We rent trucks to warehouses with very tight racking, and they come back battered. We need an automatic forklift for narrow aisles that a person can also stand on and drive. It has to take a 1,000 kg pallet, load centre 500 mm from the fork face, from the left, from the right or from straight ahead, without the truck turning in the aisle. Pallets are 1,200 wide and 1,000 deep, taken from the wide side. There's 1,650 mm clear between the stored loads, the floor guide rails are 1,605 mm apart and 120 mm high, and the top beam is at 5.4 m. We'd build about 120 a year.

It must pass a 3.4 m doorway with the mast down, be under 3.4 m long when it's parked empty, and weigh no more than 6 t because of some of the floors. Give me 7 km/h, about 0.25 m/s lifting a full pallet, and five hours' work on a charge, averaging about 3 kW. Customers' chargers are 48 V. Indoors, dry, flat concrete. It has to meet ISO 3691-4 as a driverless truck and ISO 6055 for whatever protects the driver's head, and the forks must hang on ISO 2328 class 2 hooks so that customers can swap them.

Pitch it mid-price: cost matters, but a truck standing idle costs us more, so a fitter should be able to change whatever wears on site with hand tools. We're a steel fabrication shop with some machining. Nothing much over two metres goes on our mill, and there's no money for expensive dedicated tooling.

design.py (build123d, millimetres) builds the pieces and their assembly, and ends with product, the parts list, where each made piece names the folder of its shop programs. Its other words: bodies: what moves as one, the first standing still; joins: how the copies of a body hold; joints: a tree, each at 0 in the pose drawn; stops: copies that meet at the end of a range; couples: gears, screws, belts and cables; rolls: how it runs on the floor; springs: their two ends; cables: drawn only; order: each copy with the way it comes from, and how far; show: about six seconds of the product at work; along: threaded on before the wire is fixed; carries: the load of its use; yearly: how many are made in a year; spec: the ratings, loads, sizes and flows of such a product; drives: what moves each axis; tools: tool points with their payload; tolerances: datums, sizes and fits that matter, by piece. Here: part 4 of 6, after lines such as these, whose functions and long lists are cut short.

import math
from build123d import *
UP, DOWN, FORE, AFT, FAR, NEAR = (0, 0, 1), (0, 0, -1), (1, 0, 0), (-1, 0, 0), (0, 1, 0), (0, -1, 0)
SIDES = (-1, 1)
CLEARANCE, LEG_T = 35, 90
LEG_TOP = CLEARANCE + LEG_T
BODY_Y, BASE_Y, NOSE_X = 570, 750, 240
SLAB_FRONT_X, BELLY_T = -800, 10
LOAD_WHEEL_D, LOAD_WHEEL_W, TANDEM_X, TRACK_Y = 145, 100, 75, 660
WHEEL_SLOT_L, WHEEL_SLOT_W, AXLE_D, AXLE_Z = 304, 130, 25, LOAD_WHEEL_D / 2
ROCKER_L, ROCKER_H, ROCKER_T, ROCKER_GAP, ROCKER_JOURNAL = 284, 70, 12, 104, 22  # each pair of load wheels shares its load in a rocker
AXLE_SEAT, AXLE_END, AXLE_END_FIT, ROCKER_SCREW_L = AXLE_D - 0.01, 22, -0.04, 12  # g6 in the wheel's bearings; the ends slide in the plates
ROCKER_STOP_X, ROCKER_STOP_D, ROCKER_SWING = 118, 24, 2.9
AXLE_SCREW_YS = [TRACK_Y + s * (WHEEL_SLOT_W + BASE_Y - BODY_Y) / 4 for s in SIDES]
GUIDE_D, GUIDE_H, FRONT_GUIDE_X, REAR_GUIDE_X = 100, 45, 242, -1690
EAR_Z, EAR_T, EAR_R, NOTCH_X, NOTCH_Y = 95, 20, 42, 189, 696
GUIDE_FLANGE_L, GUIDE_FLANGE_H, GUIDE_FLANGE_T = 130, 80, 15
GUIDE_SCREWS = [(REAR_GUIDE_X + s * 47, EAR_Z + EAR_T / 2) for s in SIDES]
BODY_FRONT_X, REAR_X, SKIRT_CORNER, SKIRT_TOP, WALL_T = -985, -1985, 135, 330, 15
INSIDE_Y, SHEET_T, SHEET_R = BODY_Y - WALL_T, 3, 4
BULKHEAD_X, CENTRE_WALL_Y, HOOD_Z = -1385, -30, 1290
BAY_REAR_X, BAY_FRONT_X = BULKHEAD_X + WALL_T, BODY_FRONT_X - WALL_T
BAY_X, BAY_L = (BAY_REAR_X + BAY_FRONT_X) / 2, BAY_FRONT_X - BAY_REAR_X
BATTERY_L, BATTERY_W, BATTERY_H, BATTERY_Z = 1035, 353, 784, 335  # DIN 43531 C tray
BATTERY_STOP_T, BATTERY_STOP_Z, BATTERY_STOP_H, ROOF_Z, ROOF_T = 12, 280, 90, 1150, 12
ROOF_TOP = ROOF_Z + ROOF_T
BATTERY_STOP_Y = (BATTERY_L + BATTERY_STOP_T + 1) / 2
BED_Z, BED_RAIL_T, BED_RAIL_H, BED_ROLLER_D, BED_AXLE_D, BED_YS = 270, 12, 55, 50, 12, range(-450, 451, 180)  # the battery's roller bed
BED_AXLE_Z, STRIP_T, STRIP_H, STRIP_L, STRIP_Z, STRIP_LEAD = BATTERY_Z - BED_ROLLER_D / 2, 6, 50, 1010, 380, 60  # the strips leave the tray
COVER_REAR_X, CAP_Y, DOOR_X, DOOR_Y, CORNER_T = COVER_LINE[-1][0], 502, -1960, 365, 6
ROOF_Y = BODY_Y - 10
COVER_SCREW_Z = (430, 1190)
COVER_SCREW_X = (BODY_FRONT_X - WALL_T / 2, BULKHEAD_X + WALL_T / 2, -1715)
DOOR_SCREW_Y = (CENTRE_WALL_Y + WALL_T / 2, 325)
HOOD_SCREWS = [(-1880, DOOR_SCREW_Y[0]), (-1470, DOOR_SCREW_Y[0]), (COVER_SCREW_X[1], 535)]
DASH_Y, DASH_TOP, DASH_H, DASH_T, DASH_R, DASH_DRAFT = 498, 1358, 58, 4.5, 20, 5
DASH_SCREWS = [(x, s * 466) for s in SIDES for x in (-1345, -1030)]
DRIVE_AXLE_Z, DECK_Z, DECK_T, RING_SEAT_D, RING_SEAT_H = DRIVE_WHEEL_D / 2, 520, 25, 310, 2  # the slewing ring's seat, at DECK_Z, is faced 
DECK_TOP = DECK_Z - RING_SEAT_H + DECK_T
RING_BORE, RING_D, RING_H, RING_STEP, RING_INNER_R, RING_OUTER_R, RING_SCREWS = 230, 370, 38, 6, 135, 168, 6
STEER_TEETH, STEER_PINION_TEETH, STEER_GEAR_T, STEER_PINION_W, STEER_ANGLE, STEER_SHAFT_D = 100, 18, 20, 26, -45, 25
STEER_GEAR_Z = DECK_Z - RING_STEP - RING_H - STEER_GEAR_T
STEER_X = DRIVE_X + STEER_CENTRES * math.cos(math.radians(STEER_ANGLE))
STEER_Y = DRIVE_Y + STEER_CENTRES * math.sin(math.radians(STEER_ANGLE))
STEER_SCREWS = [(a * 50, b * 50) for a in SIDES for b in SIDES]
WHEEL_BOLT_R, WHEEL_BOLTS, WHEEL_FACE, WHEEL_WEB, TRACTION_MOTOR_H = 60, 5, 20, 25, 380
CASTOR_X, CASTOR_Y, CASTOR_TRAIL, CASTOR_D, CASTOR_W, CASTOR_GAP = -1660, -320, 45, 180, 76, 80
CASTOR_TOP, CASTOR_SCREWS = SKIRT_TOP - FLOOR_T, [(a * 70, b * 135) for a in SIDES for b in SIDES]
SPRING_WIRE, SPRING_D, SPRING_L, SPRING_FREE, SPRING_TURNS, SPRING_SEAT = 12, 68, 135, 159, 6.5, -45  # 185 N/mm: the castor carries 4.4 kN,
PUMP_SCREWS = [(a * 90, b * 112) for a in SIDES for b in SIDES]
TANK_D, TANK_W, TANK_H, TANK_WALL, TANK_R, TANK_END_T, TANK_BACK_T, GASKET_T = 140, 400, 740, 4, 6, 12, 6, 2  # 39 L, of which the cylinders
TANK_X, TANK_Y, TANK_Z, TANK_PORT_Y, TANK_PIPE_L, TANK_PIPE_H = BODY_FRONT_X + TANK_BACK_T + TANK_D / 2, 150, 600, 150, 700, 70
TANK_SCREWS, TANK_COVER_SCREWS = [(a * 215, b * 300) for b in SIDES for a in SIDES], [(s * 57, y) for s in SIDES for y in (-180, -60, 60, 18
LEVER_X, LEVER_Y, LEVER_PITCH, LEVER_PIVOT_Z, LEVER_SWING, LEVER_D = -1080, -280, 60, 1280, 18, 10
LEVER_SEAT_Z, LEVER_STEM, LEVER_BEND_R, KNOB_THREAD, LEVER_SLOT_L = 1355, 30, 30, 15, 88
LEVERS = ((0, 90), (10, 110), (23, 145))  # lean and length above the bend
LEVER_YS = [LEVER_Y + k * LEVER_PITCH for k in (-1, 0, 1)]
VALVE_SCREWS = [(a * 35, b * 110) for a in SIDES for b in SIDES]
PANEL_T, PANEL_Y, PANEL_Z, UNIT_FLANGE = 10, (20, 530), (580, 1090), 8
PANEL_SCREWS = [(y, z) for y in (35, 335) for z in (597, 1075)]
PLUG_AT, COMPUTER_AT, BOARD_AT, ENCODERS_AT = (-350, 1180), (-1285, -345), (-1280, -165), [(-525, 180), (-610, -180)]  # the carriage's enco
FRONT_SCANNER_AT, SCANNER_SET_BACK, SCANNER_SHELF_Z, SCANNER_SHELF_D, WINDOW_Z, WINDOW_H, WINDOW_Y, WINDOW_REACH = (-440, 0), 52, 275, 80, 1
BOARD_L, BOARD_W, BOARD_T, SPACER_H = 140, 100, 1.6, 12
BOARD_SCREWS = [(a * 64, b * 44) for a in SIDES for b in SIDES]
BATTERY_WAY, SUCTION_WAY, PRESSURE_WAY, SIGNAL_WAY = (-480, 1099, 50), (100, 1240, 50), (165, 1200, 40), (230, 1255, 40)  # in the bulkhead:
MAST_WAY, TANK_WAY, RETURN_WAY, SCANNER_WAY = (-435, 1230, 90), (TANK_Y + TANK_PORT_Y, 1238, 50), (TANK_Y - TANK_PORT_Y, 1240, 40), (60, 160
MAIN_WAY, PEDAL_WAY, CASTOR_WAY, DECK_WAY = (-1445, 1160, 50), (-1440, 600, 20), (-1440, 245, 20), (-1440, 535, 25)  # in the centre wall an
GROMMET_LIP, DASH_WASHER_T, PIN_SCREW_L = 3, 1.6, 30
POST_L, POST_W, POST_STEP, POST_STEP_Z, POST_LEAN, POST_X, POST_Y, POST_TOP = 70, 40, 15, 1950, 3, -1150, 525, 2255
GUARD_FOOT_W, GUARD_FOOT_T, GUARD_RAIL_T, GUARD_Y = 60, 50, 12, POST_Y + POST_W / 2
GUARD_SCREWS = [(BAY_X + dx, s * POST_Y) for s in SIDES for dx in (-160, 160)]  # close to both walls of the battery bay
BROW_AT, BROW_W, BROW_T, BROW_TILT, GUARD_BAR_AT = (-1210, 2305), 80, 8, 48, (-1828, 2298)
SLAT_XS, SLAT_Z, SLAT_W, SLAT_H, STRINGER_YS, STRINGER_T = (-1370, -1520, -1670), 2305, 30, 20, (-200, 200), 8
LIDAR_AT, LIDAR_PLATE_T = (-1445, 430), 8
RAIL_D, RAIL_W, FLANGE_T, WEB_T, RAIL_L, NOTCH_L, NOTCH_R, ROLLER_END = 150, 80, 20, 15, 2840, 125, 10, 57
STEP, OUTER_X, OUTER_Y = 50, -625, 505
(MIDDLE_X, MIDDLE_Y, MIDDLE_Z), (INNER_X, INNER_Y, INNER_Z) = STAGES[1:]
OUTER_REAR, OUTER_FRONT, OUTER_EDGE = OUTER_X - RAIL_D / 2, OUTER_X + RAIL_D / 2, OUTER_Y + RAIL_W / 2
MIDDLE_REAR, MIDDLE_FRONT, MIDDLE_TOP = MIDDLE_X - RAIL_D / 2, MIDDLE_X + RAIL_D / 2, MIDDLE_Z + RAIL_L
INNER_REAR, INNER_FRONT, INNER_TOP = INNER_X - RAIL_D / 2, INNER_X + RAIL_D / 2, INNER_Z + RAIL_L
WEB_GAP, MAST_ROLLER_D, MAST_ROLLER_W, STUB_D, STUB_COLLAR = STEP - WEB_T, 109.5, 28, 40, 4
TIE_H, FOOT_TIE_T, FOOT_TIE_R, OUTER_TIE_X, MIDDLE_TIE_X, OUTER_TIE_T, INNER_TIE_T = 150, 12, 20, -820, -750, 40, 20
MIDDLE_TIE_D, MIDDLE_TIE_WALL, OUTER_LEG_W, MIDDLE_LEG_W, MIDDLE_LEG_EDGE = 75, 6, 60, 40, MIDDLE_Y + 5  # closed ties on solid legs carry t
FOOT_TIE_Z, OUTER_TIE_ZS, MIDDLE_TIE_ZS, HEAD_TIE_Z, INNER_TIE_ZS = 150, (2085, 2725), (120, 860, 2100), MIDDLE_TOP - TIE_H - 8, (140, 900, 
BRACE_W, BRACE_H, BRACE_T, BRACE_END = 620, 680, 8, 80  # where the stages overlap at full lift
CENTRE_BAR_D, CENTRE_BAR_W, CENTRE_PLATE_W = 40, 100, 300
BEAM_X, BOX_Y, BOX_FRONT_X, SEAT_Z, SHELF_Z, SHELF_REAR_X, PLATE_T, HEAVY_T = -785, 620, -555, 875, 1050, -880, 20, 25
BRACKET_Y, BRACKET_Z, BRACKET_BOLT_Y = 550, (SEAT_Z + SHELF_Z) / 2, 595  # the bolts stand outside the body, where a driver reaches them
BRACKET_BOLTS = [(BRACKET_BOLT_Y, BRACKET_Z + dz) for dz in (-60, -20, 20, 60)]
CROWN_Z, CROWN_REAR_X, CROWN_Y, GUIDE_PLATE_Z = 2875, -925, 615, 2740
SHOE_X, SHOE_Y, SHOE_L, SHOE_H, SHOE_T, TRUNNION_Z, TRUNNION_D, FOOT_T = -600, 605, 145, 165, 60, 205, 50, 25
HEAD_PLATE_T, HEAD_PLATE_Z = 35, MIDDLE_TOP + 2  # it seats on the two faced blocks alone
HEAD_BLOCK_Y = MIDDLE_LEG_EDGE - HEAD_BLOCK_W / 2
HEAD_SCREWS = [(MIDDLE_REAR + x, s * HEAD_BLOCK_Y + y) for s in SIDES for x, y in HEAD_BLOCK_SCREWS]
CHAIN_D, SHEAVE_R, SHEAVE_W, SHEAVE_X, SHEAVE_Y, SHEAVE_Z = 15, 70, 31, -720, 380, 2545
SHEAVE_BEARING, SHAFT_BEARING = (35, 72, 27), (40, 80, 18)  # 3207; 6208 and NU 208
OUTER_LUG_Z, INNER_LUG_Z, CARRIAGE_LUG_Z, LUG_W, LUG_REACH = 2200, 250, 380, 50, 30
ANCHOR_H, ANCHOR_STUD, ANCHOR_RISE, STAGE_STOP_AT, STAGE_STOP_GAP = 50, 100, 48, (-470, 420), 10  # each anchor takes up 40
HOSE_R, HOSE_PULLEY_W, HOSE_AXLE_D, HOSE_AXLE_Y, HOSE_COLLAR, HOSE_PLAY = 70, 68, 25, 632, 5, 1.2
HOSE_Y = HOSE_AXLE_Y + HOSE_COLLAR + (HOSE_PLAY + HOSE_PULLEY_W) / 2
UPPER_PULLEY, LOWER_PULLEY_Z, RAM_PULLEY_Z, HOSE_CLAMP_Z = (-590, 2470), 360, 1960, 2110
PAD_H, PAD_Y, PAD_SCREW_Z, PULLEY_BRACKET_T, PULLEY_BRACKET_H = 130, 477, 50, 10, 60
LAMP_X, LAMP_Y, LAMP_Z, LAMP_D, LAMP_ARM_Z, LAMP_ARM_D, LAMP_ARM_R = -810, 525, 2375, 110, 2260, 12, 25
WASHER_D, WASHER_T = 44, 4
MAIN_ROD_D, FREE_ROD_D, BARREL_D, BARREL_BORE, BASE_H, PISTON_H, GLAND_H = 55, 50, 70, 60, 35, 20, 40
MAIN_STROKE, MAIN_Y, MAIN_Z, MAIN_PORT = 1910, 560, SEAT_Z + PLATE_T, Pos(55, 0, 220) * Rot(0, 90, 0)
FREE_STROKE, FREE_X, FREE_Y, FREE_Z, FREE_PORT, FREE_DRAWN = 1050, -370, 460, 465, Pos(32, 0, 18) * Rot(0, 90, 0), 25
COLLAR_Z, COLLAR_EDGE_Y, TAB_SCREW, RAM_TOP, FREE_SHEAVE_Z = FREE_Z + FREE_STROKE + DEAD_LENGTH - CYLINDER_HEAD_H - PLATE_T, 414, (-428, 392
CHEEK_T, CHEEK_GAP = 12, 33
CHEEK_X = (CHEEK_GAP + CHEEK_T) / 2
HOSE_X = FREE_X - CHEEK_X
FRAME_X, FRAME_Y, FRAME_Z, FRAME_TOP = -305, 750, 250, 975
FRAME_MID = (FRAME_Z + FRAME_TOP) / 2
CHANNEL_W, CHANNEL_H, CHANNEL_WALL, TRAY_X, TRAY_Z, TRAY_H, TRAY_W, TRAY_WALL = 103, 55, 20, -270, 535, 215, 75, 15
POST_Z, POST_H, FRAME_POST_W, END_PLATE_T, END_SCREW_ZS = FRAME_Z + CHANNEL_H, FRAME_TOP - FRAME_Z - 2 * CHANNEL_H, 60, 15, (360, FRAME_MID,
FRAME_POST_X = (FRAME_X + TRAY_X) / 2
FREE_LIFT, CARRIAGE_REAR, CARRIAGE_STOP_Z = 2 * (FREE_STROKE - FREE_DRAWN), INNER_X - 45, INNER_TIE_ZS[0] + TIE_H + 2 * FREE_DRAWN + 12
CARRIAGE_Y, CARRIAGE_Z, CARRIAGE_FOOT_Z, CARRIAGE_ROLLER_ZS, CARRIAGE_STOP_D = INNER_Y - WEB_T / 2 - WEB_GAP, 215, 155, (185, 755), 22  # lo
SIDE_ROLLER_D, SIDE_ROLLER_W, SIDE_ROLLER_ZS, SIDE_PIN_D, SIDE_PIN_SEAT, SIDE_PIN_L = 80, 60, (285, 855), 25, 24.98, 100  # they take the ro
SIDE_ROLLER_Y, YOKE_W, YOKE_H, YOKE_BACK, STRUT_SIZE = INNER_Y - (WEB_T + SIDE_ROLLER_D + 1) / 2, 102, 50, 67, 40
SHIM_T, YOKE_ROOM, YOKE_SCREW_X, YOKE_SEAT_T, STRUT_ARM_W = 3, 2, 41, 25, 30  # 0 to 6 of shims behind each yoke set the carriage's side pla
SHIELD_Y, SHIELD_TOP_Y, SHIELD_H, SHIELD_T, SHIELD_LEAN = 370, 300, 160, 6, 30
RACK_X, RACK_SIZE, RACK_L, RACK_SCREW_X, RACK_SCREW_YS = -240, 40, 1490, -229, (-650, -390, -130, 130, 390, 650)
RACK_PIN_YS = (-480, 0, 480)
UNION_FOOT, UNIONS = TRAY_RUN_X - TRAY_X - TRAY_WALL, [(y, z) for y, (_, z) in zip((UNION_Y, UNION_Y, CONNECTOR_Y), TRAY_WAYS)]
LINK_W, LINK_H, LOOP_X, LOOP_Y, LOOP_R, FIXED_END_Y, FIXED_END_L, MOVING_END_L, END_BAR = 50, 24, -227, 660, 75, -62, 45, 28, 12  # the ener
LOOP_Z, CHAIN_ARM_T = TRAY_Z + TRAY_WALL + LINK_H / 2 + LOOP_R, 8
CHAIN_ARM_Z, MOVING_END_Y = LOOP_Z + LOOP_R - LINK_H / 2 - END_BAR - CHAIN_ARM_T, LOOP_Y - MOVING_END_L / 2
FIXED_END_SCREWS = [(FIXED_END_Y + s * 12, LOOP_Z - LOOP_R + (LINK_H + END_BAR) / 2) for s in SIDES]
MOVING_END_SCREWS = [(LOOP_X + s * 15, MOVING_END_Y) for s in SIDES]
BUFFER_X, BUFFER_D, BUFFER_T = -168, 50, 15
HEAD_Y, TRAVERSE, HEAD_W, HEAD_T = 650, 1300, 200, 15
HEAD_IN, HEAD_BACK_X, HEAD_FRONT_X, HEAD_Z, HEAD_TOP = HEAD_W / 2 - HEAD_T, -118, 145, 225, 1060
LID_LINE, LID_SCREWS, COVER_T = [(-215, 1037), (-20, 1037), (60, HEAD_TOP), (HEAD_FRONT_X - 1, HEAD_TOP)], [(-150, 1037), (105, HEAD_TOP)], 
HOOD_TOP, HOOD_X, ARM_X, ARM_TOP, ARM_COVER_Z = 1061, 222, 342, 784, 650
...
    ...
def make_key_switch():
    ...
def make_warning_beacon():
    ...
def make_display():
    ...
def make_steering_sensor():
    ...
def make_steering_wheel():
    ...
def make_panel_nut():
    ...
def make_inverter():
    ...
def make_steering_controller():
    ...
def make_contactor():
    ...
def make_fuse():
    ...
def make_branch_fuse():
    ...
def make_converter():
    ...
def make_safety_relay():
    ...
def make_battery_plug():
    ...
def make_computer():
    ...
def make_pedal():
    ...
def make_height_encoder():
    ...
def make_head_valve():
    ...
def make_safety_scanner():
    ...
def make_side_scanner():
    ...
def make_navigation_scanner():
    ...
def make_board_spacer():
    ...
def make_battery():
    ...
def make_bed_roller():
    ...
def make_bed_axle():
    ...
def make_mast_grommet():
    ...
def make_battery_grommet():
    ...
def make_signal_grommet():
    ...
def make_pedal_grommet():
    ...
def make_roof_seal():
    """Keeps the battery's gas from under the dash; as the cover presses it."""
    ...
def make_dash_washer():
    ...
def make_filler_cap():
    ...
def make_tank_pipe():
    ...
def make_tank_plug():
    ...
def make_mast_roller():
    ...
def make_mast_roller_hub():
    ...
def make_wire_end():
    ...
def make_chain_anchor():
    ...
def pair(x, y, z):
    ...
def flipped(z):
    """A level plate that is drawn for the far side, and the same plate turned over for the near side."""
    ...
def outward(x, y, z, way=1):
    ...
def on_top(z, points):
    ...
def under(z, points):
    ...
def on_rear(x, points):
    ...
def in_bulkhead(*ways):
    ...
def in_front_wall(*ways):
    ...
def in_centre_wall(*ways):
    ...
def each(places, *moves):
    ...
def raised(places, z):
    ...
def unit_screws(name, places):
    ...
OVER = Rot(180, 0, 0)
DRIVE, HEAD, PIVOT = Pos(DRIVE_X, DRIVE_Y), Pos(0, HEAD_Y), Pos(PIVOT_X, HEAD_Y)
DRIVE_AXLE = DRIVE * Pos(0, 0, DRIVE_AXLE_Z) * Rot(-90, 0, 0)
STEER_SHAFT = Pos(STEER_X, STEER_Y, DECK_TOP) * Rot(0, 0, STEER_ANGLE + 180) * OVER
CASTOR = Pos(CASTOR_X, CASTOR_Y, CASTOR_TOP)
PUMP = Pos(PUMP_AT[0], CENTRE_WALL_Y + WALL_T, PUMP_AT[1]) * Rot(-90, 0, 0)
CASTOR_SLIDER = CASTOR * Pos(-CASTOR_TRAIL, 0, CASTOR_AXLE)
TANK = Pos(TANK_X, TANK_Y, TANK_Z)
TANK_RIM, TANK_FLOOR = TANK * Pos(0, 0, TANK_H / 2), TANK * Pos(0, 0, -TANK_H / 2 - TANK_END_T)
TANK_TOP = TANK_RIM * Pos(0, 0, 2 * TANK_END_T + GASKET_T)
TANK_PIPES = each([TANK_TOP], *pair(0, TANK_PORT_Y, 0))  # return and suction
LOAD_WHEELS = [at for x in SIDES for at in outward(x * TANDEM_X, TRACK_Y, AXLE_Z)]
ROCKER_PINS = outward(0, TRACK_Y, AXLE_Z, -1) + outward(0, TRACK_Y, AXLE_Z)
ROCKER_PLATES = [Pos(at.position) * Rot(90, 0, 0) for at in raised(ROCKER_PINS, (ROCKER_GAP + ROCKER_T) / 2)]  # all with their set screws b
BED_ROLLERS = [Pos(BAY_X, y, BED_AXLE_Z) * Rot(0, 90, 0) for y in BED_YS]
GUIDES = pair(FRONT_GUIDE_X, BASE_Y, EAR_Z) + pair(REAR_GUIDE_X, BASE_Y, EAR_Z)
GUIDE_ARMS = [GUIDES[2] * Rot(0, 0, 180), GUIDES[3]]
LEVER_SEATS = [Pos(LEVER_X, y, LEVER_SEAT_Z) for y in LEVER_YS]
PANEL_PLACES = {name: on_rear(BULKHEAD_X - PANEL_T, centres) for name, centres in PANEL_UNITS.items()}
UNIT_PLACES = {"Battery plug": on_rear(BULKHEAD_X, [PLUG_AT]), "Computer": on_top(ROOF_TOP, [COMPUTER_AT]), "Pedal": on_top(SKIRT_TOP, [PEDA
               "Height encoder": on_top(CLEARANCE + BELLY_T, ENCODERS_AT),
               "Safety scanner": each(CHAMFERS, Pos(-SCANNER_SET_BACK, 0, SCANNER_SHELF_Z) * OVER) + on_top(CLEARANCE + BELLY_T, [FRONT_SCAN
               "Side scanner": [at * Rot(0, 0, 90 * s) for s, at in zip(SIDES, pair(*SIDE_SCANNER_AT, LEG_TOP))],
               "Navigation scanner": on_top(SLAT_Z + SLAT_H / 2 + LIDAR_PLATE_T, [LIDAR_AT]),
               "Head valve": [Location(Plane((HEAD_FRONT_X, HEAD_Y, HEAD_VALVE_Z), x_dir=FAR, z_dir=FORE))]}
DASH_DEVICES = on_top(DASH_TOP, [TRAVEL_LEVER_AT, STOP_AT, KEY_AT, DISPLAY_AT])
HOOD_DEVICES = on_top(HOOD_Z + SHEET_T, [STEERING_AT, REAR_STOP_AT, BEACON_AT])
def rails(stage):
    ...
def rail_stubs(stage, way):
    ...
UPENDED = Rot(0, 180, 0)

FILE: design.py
BRACES = [(OUTER_TIE_X, *OUTER_TIE_ZS), (MIDDLE_TIE_X + MIDDLE_TIE_D, *MIDDLE_TIE_ZS[:2]), (MIDDLE_TIE_X + MIDDLE_TIE_D, MIDDLE_TIE_ZS[2], HEAD_TIE_Z),
          *[(INNER_REAR - INNER_TIE_T - BRACE_T, *INNER_TIE_ZS[k:k + 2]) for k in (0, 2)]]  # the rear face, and the two ties
BRACE_PLACES = [Pos(x, 0, (low + TIE_H + high) / 2) for x, low, high in BRACES]
STAGE_STUBS = rail_stubs(0, 1) + rail_stubs(1, 1) + rail_stubs(1, -1) + rail_stubs(2, -1)
CARRIAGE_STUBS = [at for z in CARRIAGE_ROLLER_ZS for at in outward(INNER_X, CARRIAGE_Y, z)]
YOKES = [Pos(INNER_X, s * SIDE_ROLLER_Y, z) * Rot(0, 0, 90 - 90 * s) for z in SIDE_ROLLER_ZS for s in SIDES]
SIDE_ROLLERS = [Pos(at.position) * Rot(0, -90, 0) for at in YOKES]
CYLINDERS = each(pair(OUTER_X, MAIN_Y, MAIN_Z), Rot(0, 0, 180)) + [Pos(FREE_X, s * FREE_Y, FREE_Z) * Rot(0, 0, 90 * s) for s in SIDES]
SHEAVES = outward(SHEAVE_X, SHEAVE_Y, SHEAVE_Z, -1) + each(pair(FREE_X, FREE_Y, FREE_SHEAVE_Z), Rot(0, 90, 0))
CHEEK_OUT = CHEEK_GAP / 2 + CHEEK_T
HOSE_AXLES = [outward(x, HOSE_AXLE_Y, z)[0] for x, z in (UPPER_PULLEY, (HOSE_X, LOWER_PULLEY_Z), (HOSE_X, RAM_PULLEY_Z))]
HOSE_CLAMP = Pos(UPPER_PULLEY[0] - HOSE_R - 22, -HOSE_Y, HOSE_CLAMP_Z)
LUGS = pair(SHEAVE_X - SHEAVE_R, SHEAVE_Y, OUTER_LUG_Z) + each(pair(SHEAVE_X + SHEAVE_R, SHEAVE_Y, INNER_LUG_Z), Rot(0, 0, 180)) + [
    Pos(FREE_X, s * (CARRIAGE_Y + LUG_REACH), CARRIAGE_LUG_Z) * Rot(0, 0, 90 * s) for s in SIDES]
ANCHORS = LUGS + pair(FREE_X, FREE_Y + SHEAVE_R, COLLAR_Z)
LAMPS = [Pos(LAMP_X, s * LAMP_Y, LAMP_Z) * Rot(0, 0, 90 + 90 * s) for s in SIDES]
CHANNEL_X = FRAME_X + CHANNEL_W / 2
UNION_FEET = [Pos(TRAY_X + TRAY_WALL, y, z) * Rot(0, 90, 0) for y, z in UNIONS]
BOSS_X = HEAD_BACK_X - BOSS_L
HEAD_ENDS = [HEAD * Pos(0, 0, FRAME_MID) * OVER, HEAD * Pos(0, 0, FRAME_MID)]  # the head's lower and upper end are alike
HEAD_ROLLERS = each(HEAD_ENDS, *[Location(Plane((CHANNEL_X, s * ROLLER_Y, HEAD_DECK_Z - FRAME_MID), x_dir=(0, s, 0), z_dir=DOWN)) for s in SIDES]) + [
    HEAD * Location(Plane((BOSS_X, s * ROLLER_Y, z), x_dir=(0, s, 0), z_dir=AFT)) for z in TRAY_ROLLER_ZS for s in SIDES]
SHAFT = HEAD * Pos(SHAFT_X, 0, FRAME_MID)
SHAFT_ENDS, SHAFT_SEATS = (raised([SHAFT * OVER, SHAFT], z) for z in (SHAFT_END, BEARING_TOP - SHAFT_BEARING[2]))
PINIONS = each(HEAD_ENDS, Pos(SHAFT_X, 0, PINION_Z - FRAME_MID))
MOTORS = [HEAD * Pos(TRAVERSE_MOTOR_X, 0, PINION_Z - MOTOR_SHOULDER), HEAD * Pos(TURN_MOTOR_X, 0, TURN_MOTOR_Z) * Rot(0, 180, 0)]
MOTOR_SHAFTS = [MOTORS[0] * Rot(0, 0, 180 / MOTOR_GEAR_TEETH), MOTORS[1]]
TOP_SEAT, LOW_SEAT = PIVOT * Pos(0, 0, HOUSING_TOP - BEARING_RECESS - TOP_BEARING[2]), PIVOT * Pos(0, 0, HOUSING_Z + BEARING_RECESS + PIVOT_BEARING[2]) * OVER
TURN_STOPS = each([PIVOT], *facing(NEAR, *[(s * TURN_STOP_X, WING_Y, TURN_STOP_Z) for s in SIDES]))
PALLET_SENSOR = PIVOT * facing(FAR, (0, CARRIER_BACK, PALLET_SENSOR_Z))[0]
PIVOT_NUT = PIVOT * Pos(0, 0, HOUSING_Z + BEARING_RECESS)
FORKS = [PIVOT * Pos(s * FORK_X, CARRIER_FACE) for s in SIDES]
LATCHES = each(FORKS, Pos(0, LATCH_Y, CARRIER_TOP + HOOK_H))
END_WASHERS = [STEER_SHAFT * Pos(0, 0, STEER_SHOULDER + STEER_PINION_W), *raised(SHEAVES[:2], SHEAVE_BEARING[2] / 2), *raised(SHEAVES[2:], CHEEK_OUT),
               *raised(HOSE_AXLES, HOSE_COLLAR + HOSE_PULLEY_W + HOSE_PLAY), *SHAFT_ENDS, *raised(MOTOR_SHAFTS, MOTOR_SHOULDER + GEAR_W)]

PLACES = {
    # base and body
    "Floor slab": [Pos(0, 0, CLEARANCE)], "Near leg": [Pos(0, 0, CLEARANCE)], "Far leg": [Pos(0, 0, CLEARANCE)], "Skirt": [Pos(0, 0, CLEARANCE)],
    "Belly plate": [Pos(0, 0, CLEARANCE)], "Front bar": [Pos(NOSE_X, 0, CLEARANCE)], "Guide ear": flipped(EAR_Z + EAR_T / 2),
    "Mast shoe": pair(SHOE_X, SHOE_Y, LEG_TOP), "Front wall": [Pos(BAY_FRONT_X, 0)], "Bulkhead": [Pos(BULKHEAD_X, 0)],
    "Centre wall": [Pos(0, CENTRE_WALL_Y + WALL_T / 2)], "Operator floor": [Pos(0, 0, CASTOR_TOP)], "Skirt rim": [Pos(0, 0, SKIRT_TOP - BELLY_T)],
    "Corner panel": [Pos(0, 0, (HOOD_Z + SKIRT_TOP) / 2)], "Entry post": [Pos(0, 0, SKIRT_TOP)],
    "Drive deck": [Pos(0, 0, DECK_TOP - DECK_T)], "Battery floor": [Pos(0, 0, BED_Z - WALL_T)],
    "Bed rail": [Pos(BAY_X + s * (BAY_L - BED_RAIL_T) / 2, 0) for s in SIDES], "Guide strip": [Pos(BAY_REAR_X, 0, STRIP_Z), Pos(BAY_FRONT_X, 0, STRIP_Z) * Rot(0, 0, 180)],
    "Scanner shelf": raised(CHAMFERS, SCANNER_SHELF_Z), "Stage stop": pair(*STAGE_STOP_AT, CLEARANCE + BELLY_T),
    "Battery roof": [Pos(0, 0, ROOF_Z)], "Dash pillar": on_top(ROOF_TOP, DASH_SCREWS), "Mast bracket": pair(0, BRACKET_Y, 0),
    "Bracket flange": each(flipped(BRACKET_Z), Pos(BEAM_X - PLATE_T, BRACKET_Y)), "Wall rib": pair(BODY_FRONT_X, BRACKET_Y - PLATE_T, LEG_TOP),
    # wheels
    "Load wheel": LOAD_WHEELS, "Load wheel bearing": LOAD_WHEELS, "Load axle": LOAD_WHEELS,
    "Rocker screw": [at for x in SIDES for at in each(ROCKER_PLATES, *facing(NEAR, (x * TANDEM_X, -AXLE_END / 2 - ROCKER_SCREW_L, 0)))],
    "Rocker plate": ROCKER_PLATES, "Rocker bush": raised(ROCKER_PINS, (ROCKER_GAP + ROCKER_T) / 2), "Rocker pin": ROCKER_PINS,
    "Axle screw": under(CLEARANCE, [(0, s * y) for y in AXLE_SCREW_YS for s in SIDES]), "Rocker stop": outward(-ROCKER_STOP_X, BODY_Y, AXLE_Z, -1),
    "Guide flange": pair(REAR_GUIDE_X, BODY_Y + GUIDE_FLANGE_T / 2, EAR_Z + EAR_T / 2), "Guide arm": GUIDE_ARMS, "Guide rib": raised(GUIDE_ARMS, EAR_T),
    "Guide screw": [at for x, z in GUIDE_SCREWS for at in outward(x, BODY_Y + GUIDE_FLANGE_T, z)], "Guide roller": GUIDES, "Guide roller stud": GUIDES,
    "Castor plate": [CASTOR], "Castor fork": [CASTOR], "Castor spring": [CASTOR * Pos(-CASTOR_TRAIL, 0, SPRING_SEAT - SPRING_L)], "Castor slider": [CASTOR_SLIDER],
    "Castor wheels": [CASTOR_SLIDER * Rot(-90, 0, 0)],
    "Castor screw": each([CASTOR], *under(-15, CASTOR_SCREWS)),
    # drive and steering
    "Drive gear case": [DRIVE], "Traction motor": raised([DRIVE], STEER_GEAR_Z), "Traction brake": raised([DRIVE], STEER_GEAR_Z + TRACTION_MOTOR_H),
    "Drive hub": [DRIVE_AXLE], "Drive wheel": [DRIVE_AXLE], "Wheel bolt": each([DRIVE_AXLE], *under(WHEEL_FACE - WHEEL_WEB, circle_of(WHEEL_BOLT_R, WHEEL_BOLTS))),
    "Steering gear": raised([DRIVE], STEER_GEAR_Z), "Slewing inner ring": raised([DRIVE], DECK_Z), "Slewing outer ring": raised([DRIVE], DECK_Z - RING_STEP),
    "Gear screw": each([DRIVE], *on_top(DECK_Z - RING_STEP - 13, circle_of(RING_OUTER_R, RING_SCREWS))),
    "Ring screw": each([DRIVE], *on_top(DECK_TOP, circle_of(RING_INNER_R, RING_SCREWS))),
    "Steering motor": [Pos(STEER_X, STEER_Y, DECK_TOP)], "Steering shaft": [STEER_SHAFT], "Steering pinion": raised([STEER_SHAFT], STEER_SHOULDER),
    "Steering screw": on_top(DECK_TOP + 12, about((STEER_X, STEER_Y), STEER_SCREWS)), "End washer": END_WASHERS, "End screw": raised(END_WASHERS, WASHER_T),
    # electrics
    "Controller panel": [Pos(BULKHEAD_X - PANEL_T, 0)], "Panel screw": on_rear(BULKHEAD_X - PANEL_T, PANEL_SCREWS), **PANEL_PLACES, **UNIT_PLACES,
    "Controller screw": [at for name, places in PANEL_PLACES.items() for at in unit_screws(name, places)],
    "Unit screw": [at for name, places in UNIT_PLACES.items() for at in unit_screws(name, places)],
    "Board spacer": on_top(ROOF_TOP, about(BOARD_AT, BOARD_SCREWS)), "Valve board": on_top(ROOF_TOP + SPACER_H, [BOARD_AT]),
    "Board screw": on_top(ROOF_TOP + SPACER_H + BOARD_T, about(BOARD_AT, BOARD_SCREWS)), "Battery": [Pos(BAY_X, 0, BATTERY_Z)],
    "Battery stop": pair(BAY_X, BATTERY_STOP_Y, BATTERY_STOP_Z), "Bed roller": BED_ROLLERS, "Bed axle": BED_ROLLERS,
    "Wire end": under(SIDE_ROLLER_ZS[0] - STRUT_SIZE / 2, ENCODERS_AT[:1]) + under(INNER_TIE_ZS[0], ENCODERS_AT[1:]),
    "Mast grommet": in_front_wall(MAST_WAY), "Battery grommet": in_bulkhead(BATTERY_WAY, SUCTION_WAY) + in_front_wall(TANK_WAY) + in_centre_wall(MAIN_WAY),
    "Signal grommet": in_bulkhead(SIGNAL_WAY, PRESSURE_WAY) + in_front_wall(RETURN_WAY),
    "Pedal grommet": in_centre_wall(PEDAL_WAY, CASTOR_WAY) + in_bulkhead(SCANNER_WAY) + in_front_wall(SCANNER_WAY),
    # hydraulic supply
    "Pump unit": [PUMP], "Pump screw": each([PUMP], *on_top(15, PUMP_SCREWS)), "Tank back": [Pos(BODY_FRONT_X, TANK_Y, TANK_Z)], "Tank shell": [TANK], "Tank floor": [TANK_FLOOR],
    "Tank rim": [TANK_RIM], "Tank gasket": raised([TANK_RIM], TANK_END_T), "Tank cover": raised([TANK_TOP], -TANK_END_T), "Tank cover screw": each([TANK_TOP], *on_top(0, TANK_COVER_SCREWS)),
    "Tank screw": facing(FORE, *[(BODY_FRONT_X + TANK_BACK_T, *p) for p in about((TANK_Y, TANK_Z), TANK_SCREWS)]), "Tank pipe": TANK_PIPES, "Filler cap": [TANK_TOP], "Tank plug": [TANK_FLOOR * OVER],
    "Valve bank": [Pos(LEVER_X, LEVER_Y, ROOF_TOP)], "Valve screw": on_top(ROOF_TOP + UNIT_FLANGE, about((LEVER_X, LEVER_Y), VALVE_SCREWS)),
    # controls and covers
    "Lever pivot": [Pos(LEVER_X, y, LEVER_PIVOT_Z) for y in LEVER_YS], "Lift lever": LEVER_SEATS[:1], "Traverse lever": LEVER_SEATS[1:2], "Rotation lever": LEVER_SEATS[2:],
    "Lever nut": raised(LEVER_SEATS, KNOB_THREAD),
    "Lever knob": [seat * lever_tip(*form) for seat, form in zip(LEVER_SEATS, LEVERS)], "Dash": [Pos(BAY_X, 0, DASH_TOP)], "Lever gate": [Pos(LEVER_X, LEVER_Y, DASH_TOP)],
    "Dash washer": on_top(DASH_TOP, DASH_SCREWS), "Dash screw": on_top(DASH_TOP + DASH_WASHER_T, DASH_SCREWS),
    "Travel switch": DASH_DEVICES[:1], "Travel lever": raised(DASH_DEVICES[:1], 12), "Stop button": [DASH_DEVICES[1], HOOD_DEVICES[1]],
    "Key switch": DASH_DEVICES[2:3], "Display": DASH_DEVICES[3:], "Steering sensor": HOOD_DEVICES[:1], "Steering wheel": HOOD_DEVICES[:1], "Warning beacon": HOOD_DEVICES[2:],
    "Panel nut": each(DASH_DEVICES, Pos(0, 0, -DASH_T) * OVER) + each(HOOD_DEVICES, Pos(0, 0, -SHEET_T) * OVER),
    "Hood": [Pos(0, 0, HOOD_Z)], "Hood screw": on_top(HOOD_Z + SHEET_T, HOOD_SCREWS), "Rear door": [Pos(DOOR_X, 0)],
    "Door screw": on_rear(DOOR_X, [(y, z) for y in DOOR_SCREW_Y for z in COVER_SCREW_Z]), "Side cover": [Pos(0, SHEET_T / 2 - BODY_Y)], "Vented cover": [Pos(0, BODY_Y - SHEET_T / 2)],
    "Roof seal": pair(BAY_X, (ROOF_Y + BODY_Y - SHEET_T) / 2, ROOF_Z + ROOF_T / 2),
    "Near cap": [Pos(0, SHEET_T - BODY_Y)], "Far cap": [Pos(0, BODY_Y - SHEET_T)],
    "Cover screw": [at for x in COVER_SCREW_X for z in COVER_SCREW_Z for at in outward(x, BODY_Y, z)],
    "Floor mat": [Pos(0, 0, SKIRT_TOP)], "Hip pad": [Pos(-1680, CENTRE_WALL_Y, 850)],
    # overhead guard
    "Guard foot": pair(BAY_X, POST_Y, ROOF_TOP), "Guard post": pair(0, POST_Y, 0),
    "Guard rail": pair(0, GUARD_Y + GUARD_RAIL_T / 2, 0), "Guard brow": [Pos(BROW_AT[0], 0, BROW_AT[1]) * Rot(0, BROW_TILT, 0)],
    "Guard bar": [Pos(GUARD_BAR_AT[0], 0, GUARD_BAR_AT[1])], "Guard slat": [Pos(x, 0, SLAT_Z) for x in SLAT_XS],
    "Guard stringer": [Pos(SLAT_XS[1], y, SLAT_Z - SLAT_H / 2) for y in STRINGER_YS], "Scanner plate": on_top(SLAT_Z + SLAT_H / 2, [LIDAR_AT]),
    "Stringer screw": under(SLAT_Z - SLAT_H / 2 - STRINGER_T, [(x, y) for y in STRINGER_YS for x in SLAT_XS]), "Guard screw": on_top(ROOF_TOP + GUARD_FOOT_T, GUARD_SCREWS),
    # mast: rails and rollers of all stages, from the fixed one inward
    "Left rail": [rails(0)[1], rails(2)[0] * UPENDED], "Right rail": [rails(0)[0], rails(2)[1] * UPENDED], "Middle rail": [rails(1)[0] * UPENDED, rails(1)[1]],
    "Roller stub": STAGE_STUBS + CARRIAGE_STUBS, "Mast roller hub": raised(STAGE_STUBS, STUB_COLLAR), "Mast roller": raised(STAGE_STUBS, STUB_COLLAR),
    "Chain lug": LUGS, "Chain anchor": raised(ANCHORS, PLATE_T + ANCHOR_RISE), "Anchor lock nut": raised(ANCHORS, PLATE_T), "Anchor nut": each(ANCHORS, OVER),
    # fixed stage
    "Foot tie": [Pos(0, 0, FOOT_TIE_Z)], "Outer tie": [Pos(OUTER_TIE_X, 0, z) for z in OUTER_TIE_ZS], "Outer tie leg": [at for z in OUTER_TIE_ZS for at in pair(OUTER_REAR, OUTER_Y, z)],
    "Mast brace": BRACE_PLACES[:4], "Centre plate": BRACE_PLACES[4:], "Mast beam": [Pos(BEAM_X, 0)], "Cylinder seat": flipped(SEAT_Z + PLATE_T / 2), "Box side": pair(0, BOX_Y - WALL_T / 2, 0),
    "Mast shelf": [Pos(0, 0, SHELF_Z)], "Barrel guide": flipped(GUIDE_PLATE_Z), "Mast crown": [Pos(0, 0, CROWN_Z)], "Mast foot": pair(SHOE_X, OUTER_EDGE + FOOT_T / 2, TRUNNION_Z),
    "Mast pin": outward(SHOE_X, SHOE_Y + SHOE_T / 2, TRUNNION_Z), "Pin screw": pair(SHOE_X, SHOE_Y, TRUNNION_Z + TRUNNION_D / 2 + PIN_SCREW_L),
    "Bracket bolt": on_rear(BEAM_X - PLATE_T, across(BRACKET_BOLTS, 0)),
    "Hose bracket": [HOSE_CLAMP * Pos(-5, HOSE_Y) * Rot(0, 0, 180)], "Hose clamp": [HOSE_CLAMP],
    "Clamp screw": each([HOSE_CLAMP], *facing(FORE, *[(40, s * 40, 0) for s in SIDES])),
    "Lamp arm": pair(OUTER_REAR, LAMP_Y, LAMP_ARM_Z), "Lamp nut": raised(LAMPS, -LAMP_D / 2 - 15 - LAMP_ARM_D / 2), "Work lamp": LAMPS, "Lamp lens": LAMPS,
    # middle stage
    "Middle tie": [Pos(MIDDLE_TIE_X, 0, z) for z in MIDDLE_TIE_ZS], "Middle tie leg": [at for z in MIDDLE_TIE_ZS for at in pair(MIDDLE_REAR, MIDDLE_LEG_EDGE - MIDDLE_LEG_W / 2, z)],
    "Head tie": [Pos(MIDDLE_TIE_X, 0, HEAD_TIE_Z)], "Head block": pair(MIDDLE_REAR, HEAD_BLOCK_Y, HEAD_PLATE_Z), "Head plate": [Pos(0, 0, HEAD_PLATE_Z)],
    "Head screw": on_top(HEAD_PLATE_Z + HEAD_PLATE_T, HEAD_SCREWS), "Rod screw": pair(OUTER_X, MAIN_Y, HEAD_PLATE_Z + HEAD_PLATE_T),
    "Sheave bracket": pair(SHEAVE_X, MIDDLE_Y - RAIL_W / 2 + HEAVY_T / 2, SHEAVE_Z), "Sheave stub": outward(SHEAVE_X, MIDDLE_Y - RAIL_W / 2, SHEAVE_Z, -1),
    "Chain sheave": SHEAVES, "Sheave inner ring": SHEAVES, "Sheave outer ring": SHEAVES, "Pulley pad": [Pos(MIDDLE_FRONT, -PAD_Y, UPPER_PULLEY[1])],
    "Pulley bracket": flipped(UPPER_PULLEY[1])[:1], "Hose axle": HOSE_AXLES, "Hose pulley": raised(HOSE_AXLES, HOSE_COLLAR + (HOSE_PLAY + HOSE_PULLEY_W) / 2),
    "Pad screw": facing(FORE, *[(MIDDLE_FRONT + PLATE_T + PULLEY_BRACKET_T, -PAD_Y, UPPER_PULLEY[1] + s * PAD_SCREW_Z) for s in SIDES]),
    # inner stage
    "Inner tie": [Pos(INNER_REAR, 0, z) for z in INNER_TIE_ZS], "Centre bar": [Pos(INNER_REAR + CENTRE_BAR_D / 2, 0, INNER_TIE_ZS[0])], "Top plate": [Pos(0, 0, INNER_TOP)],
    "Ram foot": flipped(FREE_Z - HEAVY_T / 2), "Foot gusset": pair(INNER_FRONT, COLLAR_EDGE_Y + WALL_T / 2, FREE_Z - HEAVY_T), "Collar tab": flipped(COLLAR_Z - PLATE_T / 2),
    "Carriage stop": pair(INNER_REAR, INNER_Y - RAIL_W / 2 - 20, INNER_TIE_ZS[0] + TIE_H), "Pulley arm": [Pos(HOSE_X, 0)], "Tab screw": pair(*TAB_SCREW, COLLAR_Z + PLATE_T),
    # cylinders: the two main ones, then the two for free lift
    "Main barrel": CYLINDERS[:2], "Free barrel": CYLINDERS[2:], "Main rod": raised(CYLINDERS[:2], BASE_H), "Free rod": raised(CYLINDERS[2:], BASE_H + FREE_DRAWN),
    "Burst valve": each(CYLINDERS[:2], MAIN_PORT) + each(CYLINDERS[2:], FREE_PORT),
    "Base nut": each(raised(CYLINDERS[:2], -PLATE_T) + raised(CYLINDERS[2:], -HEAVY_T), OVER), "Barrel collar": flipped(COLLAR_Z + PLATE_T / 2),
    "Ram base": pair(FREE_X, FREE_Y, RAM_TOP), "Ram screw": pair(FREE_X, FREE_Y, RAM_TOP + PLATE_T), "Pulley cheek": [Pos(HOSE_X, -FREE_Y, FREE_SHEAVE_Z)],
    "Ram cheek": pair(FREE_X + CHEEK_X, FREE_Y, FREE_SHEAVE_Z) + [Pos(HOSE_X, FREE_Y, FREE_SHEAVE_Z)], "Sheave pin": raised(SHEAVES[2:], -CHEEK_OUT - 5),

    "Sheave spacer": raised(SHEAVES[2:], -CHEEK_GAP / 2) + raised(SHEAVES[2:], SHEAVE_BEARING[2] / 2),
    # traverse frame
    "Carriage side": pair(0, CARRIAGE_Y - HEAVY_T / 2, 0), "Carriage bar": [Pos(FRAME_X, 0, CARRIAGE_Z)],
    "Carriage roller hub": raised(CARRIAGE_STUBS, STUB_COLLAR), "Carriage roller": raised(CARRIAGE_STUBS, STUB_COLLAR), "Roller yoke": YOKES,
    "Yoke shim": each(YOKES, Pos(0, -YOKE_BACK - SHIM_T / 2)), "Yoke screw": each(YOKES, *facing(NEAR, *[(s * YOKE_SCREW_X, -YOKE_BACK - SHIM_T - YOKE_SEAT_T, 0) for s in SIDES])),
    "Carriage strut": [Pos(INNER_X, 0, z) for z in SIDE_ROLLER_ZS], "Side roller": SIDE_ROLLERS, "Side roller sleeve": SIDE_ROLLERS, "Side roller pin": SIDE_ROLLERS,
    "Carriage stop screw": on_rear(CARRIAGE_REAR, [(s * (CARRIAGE_Y - HEAVY_T / 2), CARRIAGE_STOP_Z) for s in SIDES]),
    "Frame channel": [Pos(CHANNEL_X, 0, POST_Z) * OVER, Pos(CHANNEL_X, 0, POST_Z + POST_H)], "Hose tray": [Pos(TRAY_X, 0, TRAY_Z + TRAY_H / 2)],
    "Tray strip": pair(TRAY_X + TRAY_WALL, CARRIAGE_Y - HEAVY_T / 2, TRAY_Z + TRAY_H / 2), "Centre post": [Pos(FRAME_POST_X, 0, FRAME_MID)], "End post": [Pos(FRAME_POST_X, s * (FRAME_Y - FRAME_POST_W / 2), FRAME_MID) * Rot(0, 0, 90 - 90 * s) for s in SIDES],
    "Carriage shield": [Pos(FRAME_X, 0, FRAME_TOP - 10) * Rot(0, -SHIELD_LEAN, 0)], "Rack": [Pos(0, 0, POST_Z), Pos(0, 0, PINION_Z)],
    "Rack screw": on_top(POST_Z + RACK_SIZE, [(RACK_SCREW_X, y) for y in RACK_SCREW_YS]) + under(PINION_Z, [(RACK_SCREW_X, y) for y in RACK_SCREW_YS]),
    "Rack pin": [at for y in RACK_PIN_YS for at in (Pos(RACK_SCREW_X, y, POST_Z - CHANNEL_WALL), Pos(RACK_SCREW_X, y, POST_Z + POST_H + CHANNEL_WALL) * OVER)],
    "End plate": pair(0, FRAME_Y + END_PLATE_T / 2, 0), "End plate screw": [at for z in END_SCREW_ZS for at in outward(FRAME_POST_X, FRAME_Y + END_PLATE_T, z)],
    "End buffer": outward(BUFFER_X, FRAME_Y, TRAY_ROLLER_ZS[1], -1),
    "Hose union": UNION_FEET[:2], "Cable connector": UNION_FEET[2:], "Union screw": on_rear(TRAY_X, UNIONS + FIXED_END_SCREWS),
    "Fixed chain end": [Pos(LOOP_X, FIXED_END_Y, LOOP_Z - LOOP_R)],
    # turret head
    "Arm side": each([HEAD], *pair(0, HEAD_IN + HEAD_T / 2, 0)), "Arm back": [HEAD * Pos(HEAD_BACK_X, 0)], "Arm front": [HEAD * Pos(HEAD_FRONT_X - HEAD_T, 0)],
    "Arm deck": raised(HEAD_ENDS, HEAD_DECK_Z - FRAME_MID), "Bearing plate": raised(HEAD_ENDS, BEARING_TOP),
    "Roller boss": [HEAD * at * turn for z, turn in zip(TRAY_ROLLER_ZS, (OVER, Pos())) for at in pair(BOSS_X, ROLLER_SEAT_Y, z)], "Roller nut": each(HEAD_ROLLERS, Pos(0, 0, -HEAD_DECK_T) * OVER),
    "Motor plate": [MOTORS[0], HEAD * Pos(TURN_MOTOR_X, 0, TURN_MOTOR_Z - HEAD_T)], "Arm beam": raised([PIVOT], BEAM_Z), "Head roller": HEAD_ROLLERS, "Head roller stud": HEAD_ROLLERS,
    "Chain arm": raised([HEAD], CHAIN_ARM_Z), "Moving chain end": [Pos(LOOP_X, MOVING_END_Y, LOOP_Z + LOOP_R)], "Chain end screw": under(CHAIN_ARM_Z, MOVING_END_SCREWS),
    "Pinion shaft": [SHAFT], "Rack pinion": PINIONS, "Pinion key": [SHAFT * Pos(SHAFT_D / 2 - KEY_SEAT, 0, s * KEY_Z) for s in SIDES],
    "Hub screw": each(PINIONS, *facing(NEAR, (0, -HUB_D / 2, HUB_SCREW_Z))),
    **{f"{kind} {ring_name} ring": [seat] for kind, seat in zip(("Floating", "Shaft"), SHAFT_SEATS) for ring_name in ("inner", "outer")},
    "Orbital motor": MOTORS, "Orbital shaft": MOTOR_SHAFTS, "Motor screw": each(MOTORS, *pair(0, MOTOR_SCREW_Y, HEAD_T)),
    "Motor gear": raised(MOTOR_SHAFTS[:1], MOTOR_SHOULDER), "Motor sprocket": raised(MOTOR_SHAFTS[1:], MOTOR_SHOULDER),
    "Arm cover": [HEAD], "Arm hood": [HEAD], "Arm lid": [HEAD], "Valve cover": [HEAD],
    "Hood spacer": each([HEAD], *on_top(BEAM_Z + BEAM_T, ARM_HOOD_SCREWS)), "Arm hood screw": each([HEAD], *on_top(ARM_TOP + COVER_T, ARM_HOOD_SCREWS)),
    "Arm screw": [HEAD * at for x, z in ARM_SCREWS + VALVE_COVER_SCREWS for at in outward(x, HEAD_W / 2 + COVER_T, z)],
    "Lid screw": [HEAD * at for x, z in LID_SCREWS for at in pair(x, HEAD_IN + HEAD_T / 2, z + COVER_T)],
    # pivot, carrier and forks
    "King pin": [PIVOT], "Pivot housing": raised([PIVOT], (HOUSING_Z + HOUSING_TOP) / 2), "Pivot cone": [LOW_SEAT], "Pivot cup": [LOW_SEAT],
    "Top cone": [TOP_SEAT], "Top cup": [TOP_SEAT], "King ring": raised([TOP_SEAT], TOP_BEARING[2]), "Rotation stop": [PIVOT * Pos(-TURN_STOP_X, 0, BEAM_Z)],
    "Stop wing": raised([PIVOT], TURN_STOP_Z), "Stop nut": TURN_STOPS, "Stop screw": raised(TURN_STOPS, WING_Y + TURN_STOP_W / 2 + TURN_SCREW_L), "Pallet sensor": [PALLET_SENSOR],
    "Pivot nut": [PIVOT_NUT], "Nut screw": [PIVOT_NUT * NUT_SCREW], "Pivot sprocket": raised([PIVOT], HOUSING_TOP), "Rotation chain": raised([PIVOT], HOUSING_TOP),
    "Sprocket screw": each([PIVOT], *on_top(HOUSING_TOP + SPROCKET_T, circle_of(SPROCKET_SCREW_R, SPROCKET_SCREWS))),
    "Sprocket pin": each([PIVOT], *on_top(HOUSING_TOP - SPROCKET_T, SPROCKET_PINS)),
    "Carrier pad": [PIVOT * Pos(0, 0, z) for z in CARRIER_PAD_ZS], "Fork carrier": [PIVOT * Pos(0, CARRIER_FACE)],
    "Carrier screw": each([PIVOT], *facing(NEAR, *[(s * CARRIER_SCREW_X, CARRIER_FACE + 16, z) for s in SIDES for z in CARRIER_PAD_ZS])),
    "Fork stop screw": each([PIVOT], *facing(NEAR, *[(x, CARRIER_FACE, z) for x, z in CARRIER_STOPS])),
    "Fork": FORKS, "Fork latch": LATCHES, "Latch pin": LATCHES,
}

FASTENERS = {
    "Axle screw": "ISO4026 M8x25", "Rocker screw": f"ISO4026 M6x{ROCKER_SCREW_L}", "Rocker stop": "ISO4762 M12x35", "Guide screw": "ISO4017 M12x30", "Castor screw": "ISO4762 M12x35", "Wheel bolt": "ISO4017 M16x50",
    "Gear screw": "ISO4762 M12x60", "Ring screw": "ISO4762 M12x45", "Steering screw": "ISO4762 M8x30", "End screw": "ISO4762 M10x20", "Panel screw": "ISO4762 M8x20",
    "Controller screw": "ISO4762 M6x16", "Unit screw": "ISO4762 M6x16", "Board screw": "ISO4762 M4x8", "Pump screw": "ISO4762 M12x30",
    "Tank screw": "ISO4762 M10x20", "Tank cover screw": "ISO4762 M6x25", "Valve screw": "ISO4762 M8x20", "Dash screw": "ISO7380 M6x16", "Hood screw": "ISO7380 M6x12", "Door screw": "ISO7380 M6x12",
    "Cover screw": "ISO7380 M6x12", "Guard screw": "ISO4762 M16x65", "Anchor nut": "ISO7040 M16", "Pin screw": f"ISO4026 M12x{PIN_SCREW_L}", "Lamp nut": "ISO4035 M12", "Bracket bolt": "ISO4762 M16x40",
    "Clamp screw": "ISO4762 M6x50", "Head screw": "ISO4762 M20x70", "Rod screw": "ISO4762 M16x60", "Pad screw": "ISO4762 M12x25", "Tab screw": "ISO4762 M12x35", "Anchor lock nut": "ISO4035 M16",
    "Base nut": "ISO7040 M16", "Ram screw": "ISO4762 M16x40", "Rack screw": "ISO4762 M10x55", "End plate screw": "ISO4762 M16x35", "Lever nut": "ISO4035 M10",
    "Motor screw": "ISO4762 M12x30", "Arm screw": "ISO7380 M6x12", "Lid screw": "ISO7380 M6x12", "Sprocket screw": "ISO4762 M8x30",
    "Nut screw": "ISO4026 M8x12", "Union screw": "ISO4762 M6x25", "Carriage stop screw": "ISO4762 M16x25", "Carrier screw": "ISO4762 M16x30", "Fork stop screw": "ISO4762 M12x20",
    "Yoke screw": "ISO4762 M12x45", "Stringer screw": "ISO4762 M8x25", "Arm hood screw": "ISO7380 M6x10", "Hub screw": "ISO4026 M8x10", "Chain end screw": "ISO4762 M6x16", "Stop screw": f"ISO4017 M12x{TURN_SCREW_L}", "Stop nut": "ISO4035 M12"}


def placed(name, piece):
    return [at * piece for at in PLACES[name]]


if __name__ == "__main__":
    assembly = Compound(children=[
        *placed("Floor slab", make_floor_slab()),  # Floor slab
        *placed("Near leg", make_near_leg()),  # Near leg
        *placed("Far leg", make_far_leg()),  # Far leg
        *placed("Skirt", make_skirt()),  # Skirt
        *placed("Belly plate", make_belly_plate()),  # Belly plate
        *placed("Front bar", make_front_bar()),  # Front bar
        *placed("Guide ear", make_guide_ear()),  # Guide ear
        *placed("Mast shoe", make_mast_shoe()),  # Mast shoe
        *placed("Front wall", make_front_wall()),  # Front wall
        *placed("Bulkhead", make_bulkhead()),  # Bulkhead
        *placed("Centre wall", make_centre_wall()),  # Centre wall
        *placed("Operator floor", make_operator_floor()),  # Operator floor
        *placed("Skirt rim", make_skirt_rim()),  # Skirt rim
        *placed("Corner panel", make_corner_panel()),  # Corner panel
        *placed("Entry post", make_entry_post()),  # Entry post
        *placed("Drive deck", make_drive_deck()),  # Drive deck
        *placed("Battery floor", make_battery_floor()),  # Battery floor
        *placed("Bed rail", make_bed_rail()),  # Bed rail
        *placed("Guide strip", make_guide_strip()),  # Guide strip
        *placed("Scanner shelf", make_scanner_shelf()),  # Scanner shelf
        *placed("Stage stop", make_stage_stop()),  # Stage stop
        *placed("Battery roof", make_battery_roof()),  # Battery roof
        *placed("Dash pillar", make_dash_pillar()),  # Dash pillar
        *placed("Mast bracket", make_mast_bracket()),  # Mast bracket
        *placed("Bracket flange", make_bracket_flange()),  # Bracket flange
        *placed("Wall rib", make_wall_rib()),  # Wall rib
        *placed("Load wheel", make_load_wheel()),  # Load wheel
        *placed("Load wheel bearing", make_load_wheel_bearing()),  # Load wheel bearing
        *placed("Load axle", make_load_axle()),  # Load axle
        *placed("Rocker plate", make_rocker_plate()),  # Rocker plate
        *placed("Rocker bush", make_rocker_bush()),  # Rocker bush
        *placed("Rocker pin", make_rocker_pin()),  # Rocker pin
        *placed("Axle screw", make_fastener("Axle screw")),  # Axle screw
        *placed("Rocker screw", make_fastener("Rocker screw")),  # Rocker screw
        *placed("Rocker stop", make_fastener("Rocker stop")),  # Rocker stop
        *placed("Guide flange", make_guide_flange()),  # Guide flange
        *placed("Guide arm", make_guide_arm()),  # Guide arm
        *placed("Guide rib", make_guide_rib()),  # Guide rib
        *placed("Guide screw", make_fastener("Guide screw")),  # Guide screw
        *placed("Guide roller", make_guide_roller()),  # Guide roller
        *placed("Guide roller stud", make_guide_roller_stud()),  # Guide roller stud
        *placed("Castor plate", make_castor_plate()),  # Castor plate
        *placed("Castor fork", make_castor_fork()),  # Castor fork
        *placed("Castor spring", make_castor_spring()),  # Castor spring
        *placed("Castor slider", make_castor_slider()),  # Castor slider
        *placed("Castor wheels", make_castor_wheels()),  # Castor wheels
        *placed("Castor screw", make_fastener("Castor screw")),  # Castor screw
        *placed("Drive gear case", make_drive_gear_case()),  # Drive gear case
        *placed("Traction motor", make_traction_motor()),  # Traction motor
        *placed("Traction brake", make_traction_brake()),  # Traction brake
        *placed("Drive hub", make_drive_hub()),  # Drive hub
        *placed("Drive wheel", make_drive_wheel()),  # Drive wheel
        *placed("Wheel bolt", make_fastener("Wheel bolt")),  # Wheel bolt
        *placed("Steering gear", make_steering_gear()),  # Steering gear
        *placed("Slewing inner ring", make_slewing_inner_ring()),  # Slewing inner ring
        *placed("Slewing outer ring", make_slewing_outer_ring()),  # Slewing outer ring
        *placed("Gear screw", make_fastener("Gear screw")),  # Gear screw
        *placed("Ring screw", make_fastener("Ring screw")),  # Ring screw
        *placed("Steering motor", make_steering_motor()),  # Steering motor
        *placed("Steering shaft", make_steering_shaft()),  # Steering shaft
        *placed("Steering pinion", make_steering_pinion()),  # Steering pinion
        *placed("Steering screw", make_fastener("Steering screw")),  # Steering screw
        *placed("End washer", make_end_washer()),  # End washer
        *placed("End screw", make_fastener("End screw")),  # End screw
        *placed("Controller panel", make_controller_panel()),  # Controller panel
        *placed("Panel screw", make_fastener("Panel screw")),  # Panel screw
        *placed("Inverter", make_inverter()),  # Inverter
        *placed("Steering controller", make_steering_controller()),  # Steering controller
        *placed("Contactor", make_contactor()),  # Contactor
        *placed("Fuse", make_fuse()),  # Fuse
        *placed("Branch fuse", make_branch_fuse()),  # Branch fuse
        *placed("Converter", make_converter()),  # Converter
        *placed("Safety relay", make_safety_relay()),  # Safety relay
        *placed("Battery plug", make_battery_plug()),  # Battery plug
        *placed("Computer", make_computer()),  # Computer
        *placed("Pedal", make_pedal()),  # Pedal
        *placed("Height encoder", make_height_encoder()),  # Height encoder
        *placed("Safety scanner", make_safety_scanner()),  # Safety scanner
        *placed("Side scanner", make_side_scanner()),  # Side scanner
        *placed("Navigation scanner", make_navigation_scanner()),  # Navigation scanner
        *placed("Head valve", make_head_valve()),  # Head valve
        *placed("Controller screw", make_fastener("Controller screw")),  # Controller screw
        *placed("Unit screw", make_fastener("Unit screw")),  # Unit screw
        *placed("Board spacer", make_board_spacer()),  # Board spacer
        *placed("Valve board", make_valve_board()),  # Valve board
        *placed("Board screw", make_fastener("Board screw")),  # Board screw
        *placed("Battery", make_battery()),  # Battery
        *placed("Battery stop", make_battery_stop()),  # Battery stop
        *placed("Bed roller", make_bed_roller()),  # Bed roller
        *placed("Bed axle", make_bed_axle()),  # Bed axle
        *placed("Wire end", make_wire_end()),  # Wire end
        *placed("Mast grommet", make_mast_grommet()),  # Mast grommet
        *placed("Battery grommet", make_battery_grommet()),  # Battery grommet
        *placed("Signal grommet", make_signal_grommet()),  # Signal grommet
        *placed("Pedal grommet", make_pedal_grommet()),  # Pedal grommet
        *placed("Pump unit", make_pump_unit()),  # Pump unit
        *placed("Pump screw", make_fastener("Pump screw")),  # Pump screw
        *placed("Tank back", make_tank_back()),  # Tank back
        *placed("Tank shell", make_tank_shell()),  # Tank shell
        *placed("Tank floor", make_tank_floor()),  # Tank floor
        *placed("Tank rim", make_tank_rim()),  # Tank rim
        *placed("Tank gasket", make_tank_gasket()),  # Tank gasket
        *placed("Tank cover", make_tank_cover()),  # Tank cover
        *placed("Tank cover screw", make_fastener("Tank cover screw")),  # Tank cover screw
        *placed("Tank screw", make_fastener("Tank screw")),  # Tank screw
        *placed("Tank pipe", make_tank_pipe()),  # Tank pipe
        *placed("Filler cap", make_filler_cap()),  # Filler cap
        *placed("Tank plug", make_tank_plug()),  # Tank plug
        *placed("Valve bank", make_valve_bank()),  # Valve bank
        *placed("Valve screw", make_fastener("Valve screw")),  # Valve screw
        *placed("Lever pivot", make_lever_pivot()),  # Lever pivot
        *placed("Lift lever", make_lift_lever()),  # Lift lever
        *placed("Traverse lever", make_traverse_lever()),  # Traverse lever
        *placed("Rotation lever", make_rotation_lever()),  # Rotation lever
        *placed("Lever nut", make_fastener("Lever nut")),  # Lever nut
        *placed("Lever knob", make_lever_knob()),  # Lever knob
        *placed("Dash", make_dash()),  # Dash
        *placed("Lever gate", make_lever_gate()),  # Lever gate
        *placed("Dash washer", make_dash_washer()),  # Dash washer
        *placed("Dash screw", make_fastener("Dash screw")),  # Dash screw
        *placed("Travel switch", make_travel_switch()),  # Travel switch
        *placed("Travel lever", make_travel_lever()),  # Travel lever
        *placed("Stop button", make_stop_button()),  # Stop button
        *placed("Key switch", make_key_switch()),  # Key switch
        *placed("Display", make_display()),  # Display
        *placed("Steering sensor", make_steering_sensor()),  # Steering sensor
        *placed("Steering wheel", make_steering_wheel()),  # Steering wheel
        *placed("Warning beacon", make_warning_beacon()),  # Warning beacon
        *placed("Panel nut", make_panel_nut()),  # Panel nut
        *placed("Hood", make_hood()),  # Hood
        *placed("Hood screw", make_fastener("Hood screw")),  # Hood screw
        *placed("Rear door", make_rear_door()),  # Rear door
        *placed("Door screw", make_fastener("Door screw")),  # Door screw
        *placed("Side cover", make_side_cover()),  # Side cover
        *placed("Roof seal", make_roof_seal()),  # Roof seal
        *placed("Vented cover", make_vented_cover()),  # Vented cover
        *placed("Near cap", make_near_cap()),  # Near cap
        *placed("Far cap", make_far_cap()),  # Far cap
        *placed("Cover screw", make_fastener("Cover screw")),  # Cover screw
        *placed("Floor mat", make_floor_mat()),  # Floor mat
        *placed("Hip pad", make_hip_pad()),  # Hip pad
        *placed("Guard foot", make_guard_foot()),  # Guard foot
        *placed("Guard post", make_guard_post()),  # Guard post
        *placed("Guard rail", make_guard_rail()),  # Guard rail
        *placed("Guard brow", make_guard_brow()),  # Guard brow
        *placed("Guard bar", make_guard_bar()),  # Guard bar
        *placed("Guard slat", make_guard_slat()),  # Guard slat
        *placed("Guard stringer", make_guard_stringer()),  # Guard stringer
        *placed("Stringer screw", make_fastener("Stringer screw")),  # Stringer screw
        *placed("Scanner plate", make_scanner_plate()),  # Scanner plate
        *placed("Guard screw", make_fastener("Guard screw")),  # Guard screw
        *placed("Left rail", make_left_rail()),  # Left rail
        *placed("Right rail", make_right_rail()),  # Right rail
        *placed("Middle rail", make_middle_rail()),  # Middle rail
        *placed("Roller stub", make_roller_stub()),  # Roller stub
        *placed("Mast roller hub", make_mast_roller_hub()),  # Mast roller hub
        *placed("Mast roller", make_mast_roller()),  # Mast roller
        *placed("Chain lug", make_chain_lug()),  # Chain lug
        *placed("Chain anchor", make_chain_anchor()),  # Chain anchor
        *placed("Anchor lock nut", make_fastener("Anchor lock nut")),  # Anchor lock nut
        *placed("Anchor nut", make_fastener("Anchor nut")),  # Anchor nut
        *placed("Outer tie", make_outer_tie()),  # Outer tie
        *placed("Mast brace", make_mast_brace()),  # Mast brace
        *placed("Outer tie leg", make_outer_tie_leg()),  # Outer tie leg
        *placed("Foot tie", make_foot_tie()),  # Foot tie
        *placed("Mast beam", make_mast_beam()),  # Mast beam
        *placed("Cylinder seat", make_cylinder_seat()),  # Cylinder seat
        *placed("Box side", make_box_side()),  # Box side
